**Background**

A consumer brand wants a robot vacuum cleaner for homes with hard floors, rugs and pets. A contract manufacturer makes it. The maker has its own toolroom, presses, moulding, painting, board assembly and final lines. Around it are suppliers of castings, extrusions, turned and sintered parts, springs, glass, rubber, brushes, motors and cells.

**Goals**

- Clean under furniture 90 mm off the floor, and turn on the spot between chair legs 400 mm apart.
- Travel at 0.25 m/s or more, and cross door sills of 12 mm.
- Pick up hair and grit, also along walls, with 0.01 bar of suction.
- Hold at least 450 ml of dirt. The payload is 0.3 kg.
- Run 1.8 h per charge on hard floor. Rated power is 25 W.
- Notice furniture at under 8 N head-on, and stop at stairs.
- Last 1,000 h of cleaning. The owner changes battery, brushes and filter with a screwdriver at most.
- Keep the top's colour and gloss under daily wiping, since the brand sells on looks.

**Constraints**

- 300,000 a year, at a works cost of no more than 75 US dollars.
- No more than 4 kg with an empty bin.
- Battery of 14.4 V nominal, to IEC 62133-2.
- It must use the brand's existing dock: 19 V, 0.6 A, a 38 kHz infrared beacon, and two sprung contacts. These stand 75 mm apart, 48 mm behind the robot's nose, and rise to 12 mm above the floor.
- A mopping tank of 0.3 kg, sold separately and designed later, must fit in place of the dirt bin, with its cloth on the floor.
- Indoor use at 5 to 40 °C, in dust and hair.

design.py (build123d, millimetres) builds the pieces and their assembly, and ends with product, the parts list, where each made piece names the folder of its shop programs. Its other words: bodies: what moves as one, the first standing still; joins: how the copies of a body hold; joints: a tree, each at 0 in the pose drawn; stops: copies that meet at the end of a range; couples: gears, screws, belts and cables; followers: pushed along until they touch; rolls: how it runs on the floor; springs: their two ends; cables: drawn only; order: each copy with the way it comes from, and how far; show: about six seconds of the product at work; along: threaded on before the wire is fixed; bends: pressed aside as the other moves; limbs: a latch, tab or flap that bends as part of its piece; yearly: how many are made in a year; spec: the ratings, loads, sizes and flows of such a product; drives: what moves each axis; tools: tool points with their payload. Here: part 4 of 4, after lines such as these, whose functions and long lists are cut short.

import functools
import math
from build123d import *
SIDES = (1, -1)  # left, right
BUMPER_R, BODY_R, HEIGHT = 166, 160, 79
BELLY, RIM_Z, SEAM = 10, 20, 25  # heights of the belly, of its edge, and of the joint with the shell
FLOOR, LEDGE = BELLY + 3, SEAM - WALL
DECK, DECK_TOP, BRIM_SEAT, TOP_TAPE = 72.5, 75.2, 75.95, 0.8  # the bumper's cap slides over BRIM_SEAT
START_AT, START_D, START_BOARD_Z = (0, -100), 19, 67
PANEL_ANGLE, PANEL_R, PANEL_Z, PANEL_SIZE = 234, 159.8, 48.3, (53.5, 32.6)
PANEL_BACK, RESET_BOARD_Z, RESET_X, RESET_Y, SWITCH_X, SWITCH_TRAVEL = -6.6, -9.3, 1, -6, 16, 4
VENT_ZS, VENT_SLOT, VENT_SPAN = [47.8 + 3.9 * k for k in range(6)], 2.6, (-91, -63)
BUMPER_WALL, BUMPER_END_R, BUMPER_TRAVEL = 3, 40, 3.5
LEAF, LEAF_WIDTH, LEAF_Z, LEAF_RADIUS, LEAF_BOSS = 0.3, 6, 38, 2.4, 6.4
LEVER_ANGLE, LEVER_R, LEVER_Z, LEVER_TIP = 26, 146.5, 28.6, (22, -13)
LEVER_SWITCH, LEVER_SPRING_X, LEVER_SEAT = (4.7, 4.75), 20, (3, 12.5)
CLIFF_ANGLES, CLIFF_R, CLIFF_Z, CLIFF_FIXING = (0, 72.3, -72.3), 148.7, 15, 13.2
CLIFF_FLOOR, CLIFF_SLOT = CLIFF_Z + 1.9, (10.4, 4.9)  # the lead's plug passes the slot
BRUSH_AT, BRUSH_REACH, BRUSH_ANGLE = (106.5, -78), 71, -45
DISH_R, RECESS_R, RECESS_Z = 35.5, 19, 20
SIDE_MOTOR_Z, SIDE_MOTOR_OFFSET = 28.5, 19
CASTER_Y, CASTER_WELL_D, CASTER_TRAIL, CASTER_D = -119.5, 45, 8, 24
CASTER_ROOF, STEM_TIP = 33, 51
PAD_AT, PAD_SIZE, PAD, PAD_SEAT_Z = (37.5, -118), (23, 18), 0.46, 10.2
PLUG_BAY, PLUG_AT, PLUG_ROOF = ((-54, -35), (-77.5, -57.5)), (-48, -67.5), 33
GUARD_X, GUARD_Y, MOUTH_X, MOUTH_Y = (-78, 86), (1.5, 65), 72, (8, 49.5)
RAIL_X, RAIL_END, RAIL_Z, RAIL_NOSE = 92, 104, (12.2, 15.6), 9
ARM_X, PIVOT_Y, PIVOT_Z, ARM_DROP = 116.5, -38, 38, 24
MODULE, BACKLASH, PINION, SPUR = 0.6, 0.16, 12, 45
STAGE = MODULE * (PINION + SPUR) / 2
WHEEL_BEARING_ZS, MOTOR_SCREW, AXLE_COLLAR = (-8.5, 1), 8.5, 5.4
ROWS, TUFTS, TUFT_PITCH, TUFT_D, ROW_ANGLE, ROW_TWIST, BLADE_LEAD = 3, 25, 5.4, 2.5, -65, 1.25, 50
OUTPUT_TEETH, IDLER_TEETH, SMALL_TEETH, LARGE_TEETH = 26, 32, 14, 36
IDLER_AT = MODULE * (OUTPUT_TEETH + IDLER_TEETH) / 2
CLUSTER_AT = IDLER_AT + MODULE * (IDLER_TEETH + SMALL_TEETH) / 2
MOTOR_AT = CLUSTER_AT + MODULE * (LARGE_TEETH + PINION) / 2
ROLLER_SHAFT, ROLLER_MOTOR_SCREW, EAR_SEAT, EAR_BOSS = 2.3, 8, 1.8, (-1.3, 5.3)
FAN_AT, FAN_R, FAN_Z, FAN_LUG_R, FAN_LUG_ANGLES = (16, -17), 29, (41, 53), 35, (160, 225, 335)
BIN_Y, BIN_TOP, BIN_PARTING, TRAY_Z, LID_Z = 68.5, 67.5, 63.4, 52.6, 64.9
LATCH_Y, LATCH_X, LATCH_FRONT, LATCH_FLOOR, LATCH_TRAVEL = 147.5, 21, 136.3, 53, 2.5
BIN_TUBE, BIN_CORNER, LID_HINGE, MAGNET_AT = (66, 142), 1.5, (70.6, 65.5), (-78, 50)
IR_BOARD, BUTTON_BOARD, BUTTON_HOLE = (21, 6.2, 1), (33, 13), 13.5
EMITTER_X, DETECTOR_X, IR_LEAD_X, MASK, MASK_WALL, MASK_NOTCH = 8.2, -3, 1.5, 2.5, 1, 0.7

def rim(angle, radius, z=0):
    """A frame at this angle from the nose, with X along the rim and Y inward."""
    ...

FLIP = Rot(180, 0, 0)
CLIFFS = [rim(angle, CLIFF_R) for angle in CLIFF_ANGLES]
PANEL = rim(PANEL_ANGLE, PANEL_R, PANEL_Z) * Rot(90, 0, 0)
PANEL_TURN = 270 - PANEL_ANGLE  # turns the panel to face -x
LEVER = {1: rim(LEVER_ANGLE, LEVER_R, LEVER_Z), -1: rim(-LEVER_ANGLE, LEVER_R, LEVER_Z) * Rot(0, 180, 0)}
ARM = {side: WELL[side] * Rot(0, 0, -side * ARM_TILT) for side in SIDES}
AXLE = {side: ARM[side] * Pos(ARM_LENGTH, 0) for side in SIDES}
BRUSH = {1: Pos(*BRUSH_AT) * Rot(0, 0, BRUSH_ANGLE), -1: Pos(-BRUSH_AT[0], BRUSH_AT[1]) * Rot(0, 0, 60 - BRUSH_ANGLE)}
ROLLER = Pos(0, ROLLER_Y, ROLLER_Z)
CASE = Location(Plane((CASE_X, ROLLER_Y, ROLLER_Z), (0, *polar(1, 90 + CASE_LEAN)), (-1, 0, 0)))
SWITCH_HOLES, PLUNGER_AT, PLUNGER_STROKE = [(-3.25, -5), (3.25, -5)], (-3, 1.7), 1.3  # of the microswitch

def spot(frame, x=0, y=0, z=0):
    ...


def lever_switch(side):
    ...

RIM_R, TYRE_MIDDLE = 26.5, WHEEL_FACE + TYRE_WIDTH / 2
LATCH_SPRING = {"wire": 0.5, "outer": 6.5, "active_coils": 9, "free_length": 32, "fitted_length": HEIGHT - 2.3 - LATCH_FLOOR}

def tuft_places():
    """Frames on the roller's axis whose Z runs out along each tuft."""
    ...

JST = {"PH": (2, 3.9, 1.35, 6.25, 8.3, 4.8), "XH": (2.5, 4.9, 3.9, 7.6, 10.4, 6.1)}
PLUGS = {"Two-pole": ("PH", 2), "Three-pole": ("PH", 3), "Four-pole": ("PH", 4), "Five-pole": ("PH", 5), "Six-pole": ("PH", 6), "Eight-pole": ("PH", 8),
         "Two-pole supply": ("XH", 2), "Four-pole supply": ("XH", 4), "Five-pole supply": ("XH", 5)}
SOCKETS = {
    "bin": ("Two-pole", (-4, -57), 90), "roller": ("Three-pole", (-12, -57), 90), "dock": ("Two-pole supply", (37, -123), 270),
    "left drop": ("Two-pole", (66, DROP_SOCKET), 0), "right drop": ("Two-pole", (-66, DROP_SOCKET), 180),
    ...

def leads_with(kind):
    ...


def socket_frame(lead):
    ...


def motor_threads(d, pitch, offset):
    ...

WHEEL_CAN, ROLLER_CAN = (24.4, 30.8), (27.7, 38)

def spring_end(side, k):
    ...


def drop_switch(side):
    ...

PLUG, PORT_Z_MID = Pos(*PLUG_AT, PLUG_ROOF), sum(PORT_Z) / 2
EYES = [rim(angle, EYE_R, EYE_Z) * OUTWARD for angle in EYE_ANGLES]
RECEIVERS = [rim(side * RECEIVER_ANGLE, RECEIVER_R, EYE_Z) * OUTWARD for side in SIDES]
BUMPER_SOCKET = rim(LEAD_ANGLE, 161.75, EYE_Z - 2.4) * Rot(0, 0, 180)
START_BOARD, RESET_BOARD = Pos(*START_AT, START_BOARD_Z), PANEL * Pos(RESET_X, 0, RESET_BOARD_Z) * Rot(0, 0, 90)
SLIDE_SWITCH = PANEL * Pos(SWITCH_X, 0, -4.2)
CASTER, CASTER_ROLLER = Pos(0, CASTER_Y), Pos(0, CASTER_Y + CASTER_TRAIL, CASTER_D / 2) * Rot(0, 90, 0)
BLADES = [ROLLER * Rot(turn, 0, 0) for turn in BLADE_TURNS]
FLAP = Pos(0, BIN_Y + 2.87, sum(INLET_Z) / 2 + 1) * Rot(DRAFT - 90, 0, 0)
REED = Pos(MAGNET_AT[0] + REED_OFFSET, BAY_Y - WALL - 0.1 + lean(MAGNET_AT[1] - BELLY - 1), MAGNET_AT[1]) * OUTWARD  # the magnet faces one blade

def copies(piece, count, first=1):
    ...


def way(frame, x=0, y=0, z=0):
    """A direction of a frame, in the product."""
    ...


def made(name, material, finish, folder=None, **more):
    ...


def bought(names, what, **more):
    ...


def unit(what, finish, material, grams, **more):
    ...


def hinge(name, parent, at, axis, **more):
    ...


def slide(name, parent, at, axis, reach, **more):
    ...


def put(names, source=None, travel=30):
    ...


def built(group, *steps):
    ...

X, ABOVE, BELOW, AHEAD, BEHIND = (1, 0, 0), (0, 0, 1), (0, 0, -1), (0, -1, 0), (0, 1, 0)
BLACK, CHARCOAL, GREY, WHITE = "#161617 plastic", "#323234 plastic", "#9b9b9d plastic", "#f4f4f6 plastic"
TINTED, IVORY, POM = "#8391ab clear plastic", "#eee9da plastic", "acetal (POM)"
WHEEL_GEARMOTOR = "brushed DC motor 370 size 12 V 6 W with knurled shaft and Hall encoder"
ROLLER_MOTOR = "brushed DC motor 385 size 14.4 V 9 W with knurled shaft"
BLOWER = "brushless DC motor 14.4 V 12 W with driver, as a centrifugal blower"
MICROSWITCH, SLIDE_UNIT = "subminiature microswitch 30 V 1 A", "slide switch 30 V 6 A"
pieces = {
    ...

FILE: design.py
    **made("Inlet flap", "rubber EPDM", "grey rubber"), **made("Bin", "PC", TINTED), **made("Bin lid", "PC", TINTED), **made("Filter tray", "ABS", "#5d6470 plastic"),
    **made("Bin button", "ABS", "#9a9da4 plastic"),
    **made("Main board", "FR4", "black"), **made("Button board", "FR4", "green"), **made("Reset board", "FR4", "green"),
    **made("Cliff board", "FR4", "green", "ir_board"), **made("Obstacle board", "FR4", "green", "ir_board"),

    **bought("Shell screw, Module screw, Hood screw, Blower screw, Duct screw", "TAPPING 2.9x9.5", finish="blackened steel"),
    **bought("Cliff screw", "TAPPING 2.2x8"), **bought("Drive screw", "TAPPING 2.9x12"),
    **bought("Switch screw", "TAPPING 1.8x10"),
    **bought("Motor screw", "ISO7045 M3x5"), **bought("Roller motor screw", "ISO7045 M2.5x5"),  # both with a patch of thread lock
    **bought("Small shell screw, Door screw, Strip screw, Stub screw, Button screw", "TAPPING 2.2x6.5", finish="blackened steel"),
    **bought("Board screw, Button board screw, Lever screw, Housing screw, Arm screw, Brush motor screw, Case screw, Clamp screw, Leaf screw", "TAPPING 2.2x6.5"),
    **bought("Lever washer, Button washer", "ISO7089 M2.5"), **bought("Bin magnet", "MAGNET 6x1.5"),
    **bought("Gear pin, Idler pin", "ISO2338 2x14"), **bought("Case pin", "ISO2338 2x12"), "Lid pin": unit("knurled hinge pin 2 x 10", "stainless steel", "steel", 0.25),
    **bought("Roller pin", "ISO2338 3x14"), "Caster axle": unit("knurled pin 2.5 x 34", "zinc steel", "steel", 1.3),
    "Caster clip": unit("wire grip ring 5.45 x 0.5", "stainless steel", "spring steel", 0.02, flexible=True),
    "Blower washer": unit("wide washer ISO 7093 M3", "zinc steel", "steel", 0.35),
    "Battery socket": unit("3-pole panel-mount connector 3.0 pitch 5 A", BLACK, "PA6", 1), "Battery plug": unit("3-pole plug 3.0 pitch 5 A", BLACK, "PA6", 0.8),
    "Bumper socket": unit("8-pole wire-to-wire connector 2.0 pitch with plug", IVORY, "PA6", 1.6),
    "Filter seal": unit("closed-cell foam tape 4 x 1.5, self-adhesive", "black foam", "foam", 0.3),
    "Bin seal": unit("closed-cell foam tape 2 x 1.5, self-adhesive", "black foam", "foam", 0.2),
    **bought("Wheel bearing inner ring, Wheel bearing outer ring", "BEARING 684"), **bought("Drive bearing inner ring, Drive bearing outer ring", "BEARING 688"),
    **bought("Idle bearing inner ring, Idle bearing outer ring", "BEARING 683"),
    "Top plate": unit("toughened glass disc 280 x 3, white on the back", "white paint", "glass", 458),
    "Top tape": unit("acrylic foam tape 12 x 0.8, double-sided", "grey foam", "foam", 9.5),
    "Battery": unit("lithium-ion pack 4 x 18650 14.4 V 3500 mAh with protection board and thermistor", "blue plastic", "steel", 212),
    "Wheel motor": unit(WHEEL_GEARMOTOR, "zinc steel", "steel", 63, threads=motor_threads(3, 0.5, MOTOR_SCREW)), "Wheel rotor": unit(WHEEL_GEARMOTOR, "steel", "steel", 3),
    "Roller motor": unit(ROLLER_MOTOR, "zinc steel", "steel", 86, threads=motor_threads(2.5, 0.45, ROLLER_MOTOR_SCREW)), "Roller rotor": unit(ROLLER_MOTOR, "steel", "steel", 1.2),
    **{f"{hand} brush {part}": unit(f"DC gear motor 12 V 1.5 W 50:1, {hand.lower()} hand", finish, material, grams)
       for hand in ("Left", "Right") for part, finish, material, grams in (("motor", BLACK, "ABS", 56), ("stub", "#b9b9bb plastic", POM, 4))},
    "Blower": unit(BLOWER, BLACK, "PA6-GF30", 135), "Impeller": unit(BLOWER, IVORY, "PA6-GF30", 35),
    "Blower mount": unit("rubber mounting washer 10 x 5.8 x 2.3", "black rubber", "rubber", 0.1),
    "Bristles": unit("nylon bristle bundle 60 long", "#2c2c2c plastic", "PA6", 0.8, flexible=True),
    "Tuft": unit("nylon bristle tuft 2.5 x 13", "#1a1a1a plastic", "PA6", 0.1, flexible=True),
    "Pickup strip": unit("nylon strip brush 150 long", "#1e1e1e plastic", "PA6", 4, flexible=True),
    "Filter mesh": unit("PET filter mesh 158 x 45", "#7d8797 plastic", "PET", 1), "Pleated filter": unit("pleated HEPA filter element 158 x 45 x 6", "white plastic", "card", 14),
    "Bump switch": unit(MICROSWITCH, BLACK, "PBT-GF30", 0.6), "Bump plunger": unit(MICROSWITCH, "red plastic", POM, 0.05),
    "Drop switch": unit(MICROSWITCH, BLACK, "PBT-GF30", 0.6), "Drop plunger": unit(MICROSWITCH, "red plastic", POM, 0.05),
    "Start switch": unit("tactile switch 6 x 6 x 4.3", BLACK, "PBT-GF30", 0.2), "Start plunger": unit("tactile switch 6 x 6 x 4.3", BLACK, POM, 0.05),
    "Reset switch": unit("tactile switch 6 x 6 x 6.5", BLACK, "PBT-GF30", 0.2), "Reset plunger": unit("tactile switch 6 x 6 x 6.5", GREY, POM, 0.06),
    "Power switch": unit(SLIDE_UNIT, "zinc steel", "steel", 3), "Power slider": unit(SLIDE_UNIT, BLACK, "PA6", 0.2),
    "Bin sensor": unit("reed switch, encapsulated, 30 V 0.1 A", BLACK, "ABS", 0.5), "Dock receiver": unit("infrared receiver 38 kHz 3.3 V", BLACK, "PC", 0.2),
    **{f"{kind} socket": unit(f"JST {series} {poles}-pole side-entry connector with plug", IVORY, "PA6", round(JST[series][0] * poles / 10, 2)) for kind, (series, poles) in PLUGS.items()},
}
for name in ("Switch panel", "Left housing cover", "Right housing cover", "Charging pad"):
    pieces[name]["set"] = True  # pegs are heat-staked, tags bent over
CASE_PINS = ["Idler pin-1", "Case pin-1"]
SOCKET_COPIES = [name for kind in PLUGS for name in copies(f"{kind} socket", len(leads_with(kind)))]
TUFT_COPIES, DRIVE_RINGS, IDLE_RINGS = copies("Tuft", ROWS * TUFTS), *([f"{end} bearing {ring} ring-1" for ring in ("inner", "outer")] for end in ("Drive", "Idle"))

bodies = {
    "chassis": ["Chassis-1"],
    "bumper": ["Bumper-1", "Bumper window-1", "Bumper cap-1", "Bumper strip-1", *copies("Strip screw", 6), *copies("Obstacle board", 3), *copies("Dock receiver", 2),
               *copies("Sensor mask", 3, 4), *copies("Receiver hood", 2), "Bumper socket-1"],
    "caster": ["Caster cup-1", "Caster stem-1", "Caster axle-1"], "caster roller": ["Caster roller-1"],
    "roller": ["Roller core-1", *TUFT_COPIES, *copies("Roller blade", ROWS), "Drive cap-1", "Idle cap-1", *copies("Felt ring", 2), "Roller pin-1", "Roller gear-1", DRIVE_RINGS[0], IDLE_RINGS[0]],
    "roller idler": ["Idler gear-1"], "roller cluster": ["Roller cluster gear-1"], "roller rotor": ["Roller rotor-1", "Roller pinion-1"], "fan": ["Impeller-1"],
    "bin": ["Bin-1", "Filter tray-1", "Filter mesh-1", "Filter foam-1", "Pleated filter-1", "Filter seal-1", "Bin seal-1", "Inlet flap-1", "Bin magnet-1", "Button spring-1"],
    "bin lid": ["Bin lid-1", "Bin seal-2", *copies("Lid pin", 2)], "bin button": ["Bin button-1", "Button washer-1", "Button screw-1"],
    "start button": ["Start button-1", "Start plunger-1"], "reset button": ["Reset plunger-1"], "power switch": ["Power slider-1", "Switch knob-1"],
}
joins = [
    ["Top tape-1", "Upper shell-1", "glue"], ["Top plate-1", "Top tape-1", "glue"], ["Switch panel-1", "Upper shell-1", "weld"], ["Switch panel-1", "Power switch-1", "stake"],
    ["Switch knob-1", "Power slider-1", "glue"], ["Switch panel-1", "Reset board-1", "stake"], ["Start switch-1", "Button board-1", "solder"],
    ["Reset switch-1", "Reset board-1", "solder"], ["Start button-1", "Start plunger-1", "rests"], ["Battery pad-1", "Chassis-1", "glue"], ["Bin sensor-1", "Chassis-1", "glue"],
    ["Battery door-1", "Chassis-1", "snap"], ["Roller guard-1", "Chassis-1", "snap"],
    *[[name, "Main board-1", "solder"] for name in SOCKET_COPIES], *[[name, "Chassis-1", "stake"] for name in copies("Charging pad", 2)],
    ["Battery socket-1", "Chassis-1", "snap"], ["Battery plug-1", "Battery socket-1", "snap"],
    *[[f"Sensor mask-{k}", f"Cliff {part}-{k}", "glue"] for k in (1, 2, 3) for part in ("board", "housing")],
    ["Bumper window-1", "Bumper-1", "weld"], ["Bumper cap-1", "Bumper-1", "weld"],
    *[[name, "Bumper window-1", "glue"] for name in [*copies("Sensor mask", 3, 4), *copies("Receiver hood", 2), "Bumper socket-1"]],
    *[[f"Obstacle board-{k}", f"Sensor mask-{k + 3}", "glue"] for k in (1, 2, 3)], *[[f"Dock receiver-{k}", f"Receiver hood-{k}", "glue"] for k in (1, 2)],
    ["Caster stem-1", "Caster cup-1", "press"], ["Caster axle-1", "Caster cup-1", "press"], ["Caster clip-1", "Chassis-1", "clamp"],
    *[[name, "Roller core-1", "press"] for name in TUFT_COPIES],  # a tufting machine drives each in with a wire staple
    *[[name, "Roller core-1", "weld"] for name in ("Drive cap-1", "Idle cap-1")], *[[name, "Roller core-1", "overmould"] for name in copies("Roller blade", ROWS)],
    ["Felt ring-1", "Drive cap-1", "glue"], ["Felt ring-2", "Idle cap-1", "glue"], ["Roller pin-1", "Idle cap-1", "press"],
    [IDLE_RINGS[0], "Roller pin-1", "press"], [IDLE_RINGS[1], "Idle block-1", "press"], [DRIVE_RINGS[0], "Roller gear-1", "press"], [DRIVE_RINGS[1], "Gear case-1", "press"],
    ["Roller pinion-1", "Roller rotor-1", "press"], *[[name, "Gear case-1", "press"] for name in CASE_PINS],
    ["Suction duct lid-1", "Suction duct-1", "weld"], ["Exhaust duct lid-1", "Exhaust duct-1", "weld"],
    ["Fan gasket-1", "Blower-1", "glue"], ["Inlet gasket-1", "Chassis-1", "glue"], *[[name, "Chassis-1", "glue"] for name in copies("Port gasket", 2)],
    ["Bin seal-1", "Filter tray-1", "glue"], ["Bin seal-2", "Bin lid-1", "glue"], ["Filter seal-1", "Pleated filter-1", "glue"],
    ["Inlet flap-1", "Bin-1", "glue"], ["Bin magnet-1", "Bin-1", "glue"], *[[name, "Bin lid-1", "press"] for name in copies("Lid pin", 2)],
]
joints = [
    slide("bumper", "chassis", (0, -BUMPER_R, LEAF_Z), BEHIND, (0, BUMPER_TRAVEL)),  # it also floats 2 mm to each side and goes back at one end alone
    hinge("caster", "chassis", (0, CASTER_Y, CASTER_ROOF), ABOVE), hinge("caster roller", "caster", spot(CASTER_ROLLER), X),
    hinge("roller", "chassis", spot(ROLLER), X),  # its underside sweeps rearward, up the pickup strip and the ramp
    hinge("fan", "chassis", (*FAN_AT, FAN_Z[0]), BELOW),
    *[hinge(f"roller {name}", "chassis", spot(CASE, x, 0, 4), X) for name, x in (("idler", IDLER_AT), ("cluster", CLUSTER_AT), ("rotor", MOTOR_AT))],
    slide("bin", "chassis", (0, BIN_Y, RAIL_Z[1]), BEHIND, (0, 105), comes_out=True, after={"bin button": LATCH_TRAVEL}, holds_by=["Bin button-1", "Upper shell-1"]),
    slide("bin button", "bin", (0, LATCH_Y, LATCH_FLOOR), BELOW, (0, LATCH_TRAVEL)),
    hinge("bin lid", "bin", (0, *LID_HINGE), X, range=[0, 93], holds_by=["Bin seal-2", "Bin-1"], after={"bin button": LATCH_TRAVEL, "bin": 105}),
    slide("start button", "chassis", (*START_AT, DECK), BELOW, (0, 0.3), holds_by=["Start plunger-1", "Start switch-1"]),
    slide("reset button", "chassis", spot(RESET_BOARD, RESET_Y, z=4), way(PANEL, z=-1), (0, 0.3), holds_by=["Reset plunger-1", "Reset switch-1"]),
    slide("power switch", "chassis", spot(SLIDE_SWITCH), BELOW, (0, SWITCH_TRAVEL), holds_by=["Power slider-1", "Power switch-1"]),
]
couples = [
    {"follows": "roller idler", "drive": "roller", "ratio": -OUTPUT_TEETH / IDLER_TEETH, "between": ["Idler gear-1", "Roller gear-1"]},
    {"follows": "roller cluster", "drive": "roller idler", "ratio": -IDLER_TEETH / SMALL_TEETH, "between": ["Roller cluster gear-1", "Idler gear-1"]},
    {"follows": "roller rotor", "drive": "roller cluster", "ratio": -LARGE_TEETH / PINION, "between": ["Roller pinion-1", "Roller cluster gear-1"]},
]
drives = [  # 7,000 rpm and 12 mN m through 5.6 to 1, cut off at 2 A; the blower turns at 15,000 rpm
    {"joint": "roller", "by": ["Roller motor-1", "Roller rotor-1"], "rated": 0.055, "peak": 0.12, "speed": 7500},
    {"joint": "fan", "by": ["Blower-1", "Impeller-1"], "rated": 0.006, "peak": 0.012, "speed": 90000},
]
stops = [{"joint": "bumper", "at": at, "between": ["Bumper strip-1", "Chassis-1"]} for at in (0, BUMPER_TRAVEL)]
stops += [{"joint": "bin button", "at": LATCH_TRAVEL, "between": ["Bin button-1", "Bin-1"]}]
stops += [{"joint": "bin lid", "at": 0, "between": ["Bin lid-1", "Filter tray-1"]}, {"joint": "bin lid", "at": 93, "between": ["Bin lid-1", "Bin-1"]}]
springs = [{"copy": "Button spring-1", "from": ["bin", [0, LATCH_Y, LATCH_FLOOR]], "to": ["bin button", [0, LATCH_Y, LATCH_FLOOR + LATCH_SPRING["fitted_length"]]]}]
bends = [[name, "Bumper-1"] for name in ["Nose leaf spring-1", *copies("Side leaf spring", 2)]]
followers, module_steps = [], []

for n, (side, hand) in enumerate(zip(SIDES, ("Left", "Right")), 1):
    name, out, inward = hand.lower(), (side, 0, 0), (-side, 0, 0)
    arm, cover, housing, lid = (f"{hand} {part}-1" for part in ("gear arm", "arm cover", "wheel housing", "housing cover"))
    pins, motor_screws, inner, outer = (copies(part, 2, 2 * n - 1) for part in ("Gear pin", "Motor screw", "Wheel bearing inner ring", "Wheel bearing outer ring"))
    arm_screws, lid_screws, bundles = (copies(part, 3, 3 * n - 2) for part in ("Arm screw", "Housing screw", "Bristles"))
    bodies |= {
        f"{name} arm": [arm, cover, f"Wheel motor-{n}", *pins, *motor_screws, *arm_screws, *outer],
        f"{name} wheel": [f"Wheel-{n}", f"Tyre-{n}", f"Axle-{n}", f"Axle gear-{n}", *inner],
        f"{name} second gear": [f"Second gear-{n}"], f"{name} first gear": [f"First gear-{n}"], f"{name} rotor": [f"Wheel rotor-{n}", f"Pinion-{n}"],
        f"{name} brush": [f"{hand} brush stub-1", f"Stub screw-{n}", f"Brush hub-{n}", *bundles],
        f"{name} bump lever": [f"Bump lever-{n}"], f"{name} bump switch": [f"Bump plunger-{n}"], f"{name} drop switch": [f"Drop plunger-{n}"],
    }
    joins += [[part, arm, "press"] for part in outer + pins] + [[part, f"Axle-{n}", "press"] for part in [f"Wheel-{n}", f"Axle gear-{n}", *inner]]
    joins += [[f"Tyre-{n}", f"Wheel-{n}", "overmould"], [f"Pinion-{n}", f"Wheel rotor-{n}", "press"], [lid, f"Drop switch-{n}", "stake"]]
    joins += [[f"Brush hub-{n}", f"{hand} brush stub-1", "snap"]] + [[f"Brush hub-{n}", bundle, "overmould"] for bundle in bundles]
    joints += [
        hinge(f"{name} arm", "chassis", spot(ARM[side]), (-1, 0, 0), range=[0, ARM_DROP], lifted=True),
        hinge(f"{name} wheel", f"{name} arm", spot(AXLE[side], z=TYRE_MIDDLE), X),
        *[hinge(f"{name} {part}", f"{name} arm", spot(ARM[side], k * STAGE, 0, 4), X) for k, part in enumerate(("rotor", "first gear", "second gear"))],
        hinge(f"{name} brush", "chassis", spot(BRUSH[side], z=RECESS_Z), (0, 0, -side)),
        hinge(f"{name} bump lever", "chassis", spot(LEVER[side]), way(LEVER[side], z=1), range=[0, 9.5]),
        slide(f"{name} bump switch", "chassis", spot(lever_switch(side), -3), way(lever_switch(side), y=-1), (0, PLUNGER_STROKE)),
        slide(f"{name} drop switch", "chassis", spot(drop_switch(side), -3), way(drop_switch(side), y=-1), (0, PLUNGER_STROKE)),
    ]
    train = [("wheel", "Axle gear"), ("second gear", "Second gear"), ("first gear", "First gear"), ("rotor", "Pinion")]
    couples += [{"follows": f"{name} {b}", "drive": f"{name} {a}", "ratio": -SPUR / PINION, "between": [f"{q}-{n}", f"{p}-{n}"]} for (a, p), (b, q) in zip(train, train[1:])]
    followers += [
        {"joint": f"{name} bump lever", "between": [f"Bump lever-{n}", "Bumper-1"], "toward": -1},
        {"joint": f"{name} bump switch", "between": [f"Bump plunger-{n}", f"Bump lever-{n}"], "toward": -1},
        {"joint": f"{name} drop switch", "between": [f"Drop plunger-{n}", cover], "toward": -1},
    ]
    drives += [  # 4,500 rpm and 4 mN m through 52.7 to 1 give 0.28 m/s; the bridge's current limit sets the peak
        {"joint": f"{name} wheel", "by": [f"Wheel motor-{n}", f"Wheel rotor-{n}"], "rated": 0.15, "peak": 0.4, "speed": 510},
        {"joint": f"{name} brush", "by": [f"{hand} brush motor-1", f"{hand} brush stub-1"], "rated": 0.04, "peak": 0.1, "speed": 900},
    ]
    stops += [{"joint": f"{name} arm", "at": at, "between": [arm, housing]} for at in (0, ARM_DROP)]
    springs += [{"copy": f"Wheel spring-{n}", "from": [f"{name} arm", list(spring_end(side, 0))], "to": ["chassis", list(spring_end(side, 1))]}]
    seats = [list(spot(LEVER[side], LEVER_SPRING_X, y)) for y in LEVER_SEAT]
    springs += [{"copy": f"Lever spring-{n}", "from": [f"{name} bump lever", seats[0]], "to": ["chassis", seats[1]]}]
    bends += [[bundle, part] for bundle in bundles for part in (arm, cover, f"Tyre-{n}")]
    module_steps += [
        built(f"{name} wheel", put(f"Wheel-{n}"), put(f"Tyre-{n}", out)),
        built(f"{name} axle", put(f"Axle-{n}"), put([inner[1], outer[1]], inward)),  # pressed by its inner ring up to the collar, with the axle's head on the anvil
        built(f"{name} arm", put(arm), put(f"@{name} axle", out, 40), put([inner[0], outer[0]], inward),  # a sleeve presses the first bearing in, a flat ring the second
              put([f"Wheel motor-{n}", f"Wheel rotor-{n}"], inward, 40), put(motor_screws, out), put(f"Pinion-{n}", out), put(pins, out), put(f"First gear-{n}", out),
              put(f"Second gear-{n}", out), put(f"Axle gear-{n}", out), put(f"@{name} wheel", inward, 60), put(cover, out), put(arm_screws, out)),  # an anvil backs the axle while the arm is still open
        built(f"{name} housing cover", put(lid), put([f"Drop switch-{n}", f"Drop plunger-{n}"], out)),
        built(f"{name} module", put(housing), put(f"@{name} arm", out, 70), put(f"Wheel spring-{n}", out), put(f"@{name} housing cover", out), put(lid_screws, out)),
        put(f"@{name} module", ABOVE, 90), put(copies("Module screw", 3, 3 * n - 2), ABOVE, 60),
        built(f"{name} brush", put(f"Brush hub-{n}"), *[put(bundle, way(BRUSH[side] * Rot(0, 0, 120 * k), x=1)) for k, bundle in enumerate(bundles)]),
    ]

order = [
    put("Chassis-1"), put(copies("Charging pad", 2), BELOW),
    *[built(f"cliff sensor {k}", put(f"Cliff housing-{k}"), put(f"Sensor mask-{k}", ABOVE), put(f"Cliff board-{k}", ABOVE)) for k in (1, 2, 3)],
    *[put(f"@cliff sensor {k}", BELOW) for k in (1, 2, 3)], put(copies("Cliff screw", 3), ABOVE, 60),
    built("caster", put("Caster cup-1"), put("Caster stem-1", ABOVE), put("Caster roller-1", BELOW), put("Caster axle-1", X, 40), put("Caster clip-1", ABOVE)),
    put("@caster", BELOW, 50), put("Battery socket-1", BELOW, 50),
    *[{"put": [f"Bump lever-{n}"], "path": [[0, 0, 6], [0, 14, 0], [0, 0, 50]]} for n in (1, 2)],
    put(copies("Lever spring", 2), ABOVE, 50), put(copies("Lever washer", 2), ABOVE, 50), put(copies("Lever screw", 2), ABOVE, 55),
    *[put([f"Bump switch-{n}", f"Bump plunger-{n}"], ABOVE, 55) for n in (1, 2)],
    put(copies("Switch screw", 2), ABOVE, 55),
    *[put([f"{hand} brush motor-1", f"{hand} brush stub-1"], ABOVE, 70) for hand in ("Left", "Right")], put(copies("Brush motor screw", 6), ABOVE, 55),
    built("roller drive", put("Gear case-1"), put(DRIVE_RINGS, (-1, 0, 0)), put(["Roller motor-1", "Roller rotor-1"], X), put(copies("Roller motor screw", 2), (-1, 0, 0)),
          *[put(part, (-1, 0, 0)) for part in ("Roller pinion-1", CASE_PINS, "Roller cluster gear-1", "Idler gear-1", "Roller gear-1", "Case cover-1", copies("Case screw", 3))]),
    built("roller hood", put("Roller hood-1"), put("@roller drive", (-1, 0, 0), 60), put(copies("Drive screw", 2), (-1, 0, 0))),
    put("@roller hood", ABOVE, 80), put(copies("Hood screw", 3), ABOVE, 65), put("Hood screw-4", BELOW),
    *module_steps, {"put": ["Bin sensor-1"], "path": [[0, -2, 0], [0, 0, 30]]},
    put(copies("Blower mount", 3), ABOVE, 40), put(["Blower-1", "Impeller-1"], ABOVE, 55), put(copies("Blower mount", 3, 4), ABOVE, 40),
    put(copies("Blower washer", 3), ABOVE, 40), put(copies("Blower screw", 3), ABOVE, 45), put("Fan gasket-1", ABOVE), {"put": ["Port gasket-2"], "path": [[0, -2, 0], [0, 0, 30]]},
    *[built(f"{part.lower()} duct", put(f"{part} duct-1"), put(f"{part} duct lid-1", ABOVE)) for part in ("Suction", "Exhaust")],
    put("@suction duct", ABOVE), put("@exhaust duct", ABOVE, 40), put(copies("Duct screw", 4), ABOVE), put(["Inlet gasket-1", "Port gasket-1"], BEHIND, 100),
    built("main board", put("Main board-1"), put(SOCKET_COPIES, ABOVE)), put("@main board", ABOVE), put(copies("Board screw", 4), ABOVE),
    put("Nose leaf spring-1", AHEAD), put(copies("Leaf screw", 2), AHEAD),
    *[put(part, (side, 0, 0)) for n, side in enumerate(SIDES, 1) for part in (f"Side leaf spring-{n}", copies("Leaf screw", 2, 2 * n + 1))],
    built("bin lid", put("Bin lid-1"), put("Bin seal-2", BELOW)),
    built("element", put("Pleated filter-1"), put("Filter seal-1", ABOVE)),
    built("filter", put("Filter tray-1"), *[put(part, ABOVE) for part in ("Bin seal-1", "Filter mesh-1", "Filter foam-1", "@element")]),
    built("bin", put("Bin-1"), put("Bin magnet-1", AHEAD), {"put": ["Inlet flap-1"], "path": [[0, 5, 0], [0, 0, 50]]}, put("@filter", ABOVE), put("@bin lid", ABOVE),
          put("Lid pin-1", X), put("Lid pin-2", (-1, 0, 0)), put("Button spring-1", ABOVE), put("Bin button-1", ABOVE, 35), put("Button washer-1", BELOW, 50), put("Button screw-1", BELOW, 55)),
    put("@bin", BEHIND, 105),
    built("start board", put("Button board-1"), put(["Start switch-1", "Start plunger-1"], ABOVE)),
    built("reset board", put("Reset board-1"), put(["Reset switch-1", "Reset plunger-1"], way(PANEL, z=1))),
    built("switch panel", put("Switch panel-1"), put(["Power switch-1", "Power slider-1"], way(PANEL, z=-1)), put("@reset board", way(PANEL, z=-1))),
    built("upper shell", put("Upper shell-1"), {"put": ["@switch panel"], "path": [[3.2 * v for v in way(PANEL, z=-1)], [0, 0, -50]]},
          put("Switch knob-1", way(PANEL, z=1)), put("Start button-1", BELOW), put("@start board", BELOW), put(copies("Button board screw", 2), BELOW), put("Top tape-1", ABOVE), put("Top plate-1", ABOVE)),
    put("@upper shell", ABOVE, 60), put(copies("Shell screw", 4) + copies("Small shell screw", 2), BELOW, 65),
    built("bumper window", put("Bumper window-1"), *[put(part, way(eye, z=-1)) for k, eye in enumerate(EYES, 1) for part in (f"Sensor mask-{k + 3}", f"Obstacle board-{k}")],
          *[put(f"{part}-{k}", way(place, z=-1)) for k, place in enumerate(RECEIVERS, 1) for part in ("Receiver hood", "Dock receiver")], put("Bumper socket-1", BEHIND)),
    built("bumper", put("Bumper-1"), put("@bumper window", ABOVE), put("Bumper cap-1", ABOVE)),
    put("@bumper", AHEAD, 180),  # it halts 60 mm short; the lead's loop is drawn out through the front wall and plugged into it
    put("Bumper strip-1", BELOW), put(copies("Strip screw", 6), BELOW),
    put("Battery pad-1", BELOW, 50), put("Battery-1", BELOW, 50), put("Battery plug-1", BELOW, 40), put("Battery door-1", BELOW), put(copies("Door screw", 2), BELOW),
    built("idle block", put("Idle block-1"), put(IDLE_RINGS, (-1, 0, 0))),
    built("roller", put("Roller core-1"), *[put(f"Roller blade-{k}", way(place, y=1)) for k, place in enumerate(BLADES, 1)],
          *[put(name, way(place, z=1), 15) for name, place in zip(TUFT_COPIES, tuft_places())],
          put("Drive cap-1", (-1, 0, 0)), put("Felt ring-1", (-1, 0, 0)), *[put(part, X) for part in ("Idle cap-1", "Roller pin-1", "Felt ring-2", "@idle block")]),
    {"put": ["@roller"], "path": [[3.7, 0, 0], [0, 0, -45]]},
    built("guard", put("Roller guard-1"), put("Pickup strip-1", BELOW), put("Strip clamp-1", BELOW), put(copies("Clamp screw", 4), BELOW)), put("@guard", BELOW),
    put("@left brush", BELOW), put("@right brush", BELOW), put(copies("Stub screw", 2), BELOW),
]


def lead(d, colour, *corners, end_on="chassis", start_on="chassis"):
    """A cable along straight runs, with bends of a little over three diameters between them."""
    points = [Vector(*corner) for corner in corners]
    ways = [(b - a).normalized() for a, b in zip(points, points[1:])]
    marks = [(points[0], ways[0])]
    for point, before, after in zip(points[1:], ways, ways[1:]):
        reach = 3.3 * d * math.tan(math.radians(before.get_angle(after)) / 2)
        marks += [(point - before * reach, before), (point + after * reach, after)]
    marks.append((points[-1], ways[-1]))
    owners = [start_on] * (len(marks) - 3) + [end_on] * 3
    return {"d": d, "finish": f"{colour} plastic", "through": [[owner, *([round(v, 3) for v in vector] for vector in mark)] for owner, mark in zip(owners, marks)]}


def plug(name, run, pole=0):
    """Where a lead leaves its plug, and the corner after its first straight run."""
    *_, plugged, height = JST[PLUGS[SOCKETS[name][0]][0]]
    return [spot(socket_frame(name), pole, -plugged - y, height / 2) for y in (0, run)]


def pair(d, name, run, corners, ends, apart, colours=("red", "black")):
    """The two wires of a plug, or its two twisted strands, side by side."""
    return [lead(d, colour, *plug(name, run, pole), *[Vector(*corner) + Vector(*apart) * pole for corner in corners], *end)
            for colour, pole, end in zip(colours, SIDES, ends)]


def into(frame, x, y, z, run):
    """The last corner and the end of a lead that comes down a frame's Z."""
    return [spot(frame, x, y, z + run), spot(frame, x, y, z)]


def along_window(start, end, z, radius=161.9):
    steps = math.ceil(abs(end - start) / 8)
    return [spot(rim(start + (end - start) * k / steps, radius, z)) for k in range(steps + 1)]


# Rails: VBAT, 14.4 V and 4 A at most, from the pack through a 5 A fuse ("battery": two poles each for plus and minus, and the thermistor).
# VM, 14.4 V, is VBAT behind the side switch ("power"), which so cuts every drive. 3.3 V, 0.5 A, comes from a step-down converter on VM or VDOCK.
# VDOCK, 19 V and 0.6 A, comes from the two pads ("dock") and feeds a step-down charger, which holds the pack to 0.6 A and 16.8 V and starts by itself.
# Wheel motors, limited to 0.53 A: a DRV8871 bridge each; their Hall encoders go to timer inputs ("left wheel", "right wheel").
# Roller motor, cut off at 2 A, and side brush motors, 0.4 A: a low-side MOSFET, shunt and diode each ("roller", "left brush", "right brush").
# Blower, 0.9 A: its own driver, with PWM in and tachometer out ("fan"). No drive has a brake; the bridges short the wheel motors.
# Inputs on 3.3 V: bump and drop switches, the bin's reed switch, start and reset buttons, three cliff sensors, and in "bumper"
# three obstacle sensors and two dock receivers. A lead of four to eight wires is drawn as two strands
OVER_WHEELS, HARNESS, PACK_WIRES = 70.4, ("yellow", "white"), {-1: "red", 0: "black", 1: "white"}
TAG_X, TAG_Z = PAD_AT[0] + PAD_SIZE[0] / 2 - 2.2, FLOOR + PAD
BOARD_EDGE, CLIFF_LEAD_Z = (IR_BOARD[1] / 2 + 0.3, 0.4), CLIFF_FLOOR + MASK + IR_BOARD[2]
cables = [
    *[lead(1.4, colour, *plug("battery", 10, 2.5 * k), (PLUG_AT[0] - 1.6 * k, -36.7, 48), *into(PLUG, -1.6 * k, 0, 9, 6)) for k, colour in PACK_WIRES.items()],
    *[lead(1.4, colour, *[spot(PLUG, x, 2.6 * k, z) for x, z in ((0, -13), (0, -19), (9.4, -19), (9.4, -4), (14.1, -4))]) for k, colour in PACK_WIRES.items()],
    *pair(1.5, "fan", 10, [(54, -22, 52)], [[(54 - s, FAN_AT[1], 32 + s), (FAN_AT[0] + 15, FAN_AT[1], 32 + s)] for s in SIDES], (-1, 0, 0)),
    *pair(1.3, "start", 11, [(9, -142, 69.6)], [[(9 - s, START_AT[1] - 5, 69.3)] for s in SIDES], (-1, -0.8, 0), HARNESS),
    *pair(1.3, "reset", 14, [(-45, -26, OVER_WHEELS), (-124, -24, OVER_WHEELS), (-124, 56, OVER_WHEELS)],
          [[spot(PANEL, RESET_X + 4.7 + 0.8 * s, y, -10) for y in (OVER_WHEELS - PANEL_Z, 9)] for s in SIDES], (-0.8, -0.8, 0), HARNESS),
    *pair(1.3, "front cliff", CLIFF_R - 131.3, [], [[spot(CLIFFS[0], 0.7 * s, z=CLIFF_LEAD_Z)] for s in SIDES], (0, 0, 0), HARNESS),
    *[lead(1.4, colour, *plug("bumper", 10, s), (s - 30, -141.3, 52), (s - 30, -104 + s, 52), *[spot(BUMPER_SOCKET, s, -8.3 - run, z) for run, z in ((43 + s, -0.6), (12, 2.4), (0, 2.4))],
           end_on="bumper") for colour, s in zip(HARNESS, SIDES)],  # with a service loop under the board
    *[lead(0.9, colour, *into(BUMPER_SOCKET, s - 6, -1.5, 4.8, 3.6 + 0.5 * s)[::-1], *along_window(-11, -2.2, 61 + 0.5 * s, 160), spot(EYES[1], -0.8 * s, *BOARD_EDGE),
           start_on="bumper", end_on="bumper") for colour, s in zip(HARNESS, SIDES)],
    *pair(1.3, "roller", 12, [(-26, -22, 60)], [into(CASE * FLIP, MOTOR_AT, s * 10, ROLLER_CAN[1] + 5, 7) for s in SIDES], (-0.8, -0.5, 0)),
    *pair(1.4, "power", 12, [(-90, -50, OVER_WHEELS), (-118, -38, OVER_WHEELS), (-118, 48, OVER_WHEELS)], [into(SLIDE_SWITCH * FLIP, 0, y, 10, 6) for y in (0, -5)], (0.8, 0.3, 0)),
    *pair(0.9, "bin", 7, [(-22, -20, 67), (-32, 14, 67), (-54, 32, 62)], [[spot(REED, 14, y, 1.6), spot(REED, 7, y, 1.6)] for y in (1, -1)], (-0.5, -0.3, 0)),
    lead(1.2, "red", *plug("dock", 8, 1), (38, -141, 45), (TAG_X, PAD_AT[1], 38), (TAG_X, PAD_AT[1], TAG_Z)),
    lead(1.2, "black", *plug("dock", 8, -1), (36, -141, 49), (-30, -136, 49), (-TAG_X, PAD_AT[1], 38), (-TAG_X, PAD_AT[1], TAG_Z)),
]
for side, name in zip(SIDES, ("left", "right")):
    lobe, upright = Pos(side * (BRUSH_AT[0] - SIDE_MOTOR_OFFSET), BRUSH_AT[1]), Location(lever_switch(side).position, (0, 0, side * LEVER_ANGLE))
    cables += [
        *[lead(1.8, colour, *plug(f"{name} wheel", 19, s), (side * 67 - s, PIVOT_Y + 11, 44 + side * s), *into(ARM[side] * FLIP, -9, -s, WHEEL_CAN[1] + 9, 9), end_on=f"{name} arm")
          for colour, s in zip(("red", "yellow"), SIDES)],
        *pair(1.3, f"{name} cliff", 22, [(side * 116, -66, OVER_WHEELS)], [[spot(CLIFFS[side], 0.7 * s, z=z) for z in (OVER_WHEELS, CLIFF_LEAD_Z)] for s in SIDES], (0, side, 0), HARNESS),
        *pair(1.1, f"{name} brush", 8, [], [into(lobe, 0, y, RECESS_Z + 35.3, 6.5) for y in (9 * side, -9 * side)], (0, 0, 0)),
        *pair(0.9, f"{name} bump", 7, [(side * 47, -138, 50)], [into(upright, x, 8.5, 0.25, 20) for x in (5.1, -5.1)], (1, 0, 0)),
        *pair(0.9, f"{name} drop", 12, [(side * 96, -62, OVER_WHEELS)],
              [[(*spot(drop_switch(side), x, -8.5, -6 * side)[:2], OVER_WHEELS), *into(drop_switch(side), x, -8.5, -0.25 * side, -5.75 * side)] for x in (5.1, 0)[::-side]], (0, side, 0)),
        *[lead(1, colour, spot(EYES[1], side * x, *BOARD_EDGE), *along_window(side * 2.5, side * 42, z), spot(EYES[1 + side], -side * x, *BOARD_EDGE), start_on="bumper", end_on="bumper")
          for colour, x, z in zip(HARNESS, (3, 4.2), (61.9, 61))],
        *[lead(0.8, colour, spot(EYES[1], side * x, *BOARD_EDGE), *along_window(side * 2.9, side * 7.2, z), spot(RECEIVERS[side < 0], side * (6.3 - x), 1.6, 0.9), start_on="bumper", end_on="bumper")
          for colour, x, z in zip(HARNESS, (5.4, 6.4), (60.2, 59.5))],
    ]


def cleaning(seconds, **move):
    return {"left brush": 540 * seconds, "right brush": 540 * seconds, "roller": 720 * seconds, "fan": 1440 * seconds, **move}


FLAP_ROOT, VENT = -6.8, list(spot(Rot(0, 0, -PANEL_TURN), -sum(VENT_SPAN) / 2, 138.6, VENT_ZS[2]))
product = {
    "name": "Robot vacuum cleaner",
    "yearly": 300000,
    "pieces": pieces, "bodies": bodies, "joins": joins, "joints": joints, "stops": stops, "couples": couples, "followers": followers,
    "springs": springs, "bends": bends, "drives": drives, "cables": cables, "order": order,
    "rolls": {"along": list(AHEAD), "wheels": [["left wheel", "Tyre-1"], ["right wheel", "Tyre-2"], ["caster roller", "Caster roller-1"]]},
    "limbs": [{"name": "inlet flap", "of": "Inlet flap-1", "box": [[-70, FLAP_ROOT, -1], [70, 12, 2]], "at": list(spot(FLAP, 0, FLAP_ROOT, 0.25)),
               "axis": list(X), "range": [0, 70]}],
    "tools": [{"on": "Bin-1", "at": [0, 105, 30], "payload_kg": 0.3}],
    "show": [
        {"move": cleaning(3, roll=600), "seconds": 3, "steady": True},
        {"move": cleaning(3.5, bumper=0.75 * BUMPER_TRAVEL), "seconds": 0.5, "steady": True},
        {"move": cleaning(4.5, roll=480, bumper=0, caster=180), "seconds": 1, "steady": True},
        {"move": cleaning(6, roll=700, caster=360), "seconds": 1.5, "steady": True},
    ],
    "spec": {"size": [2 * BUMPER_R, None, HEIGHT], "grams": 3300, "volts": 14.4, "watts": 25, "run_hours": 1.8,
             "flows": [{"of": "air", "bar": 0.01, "in": [0, MOUTH_Y[0] + 2, BELLY + 1], "out": VENT, "open": {"inlet flap": 70}, "bore": 8}]},
}
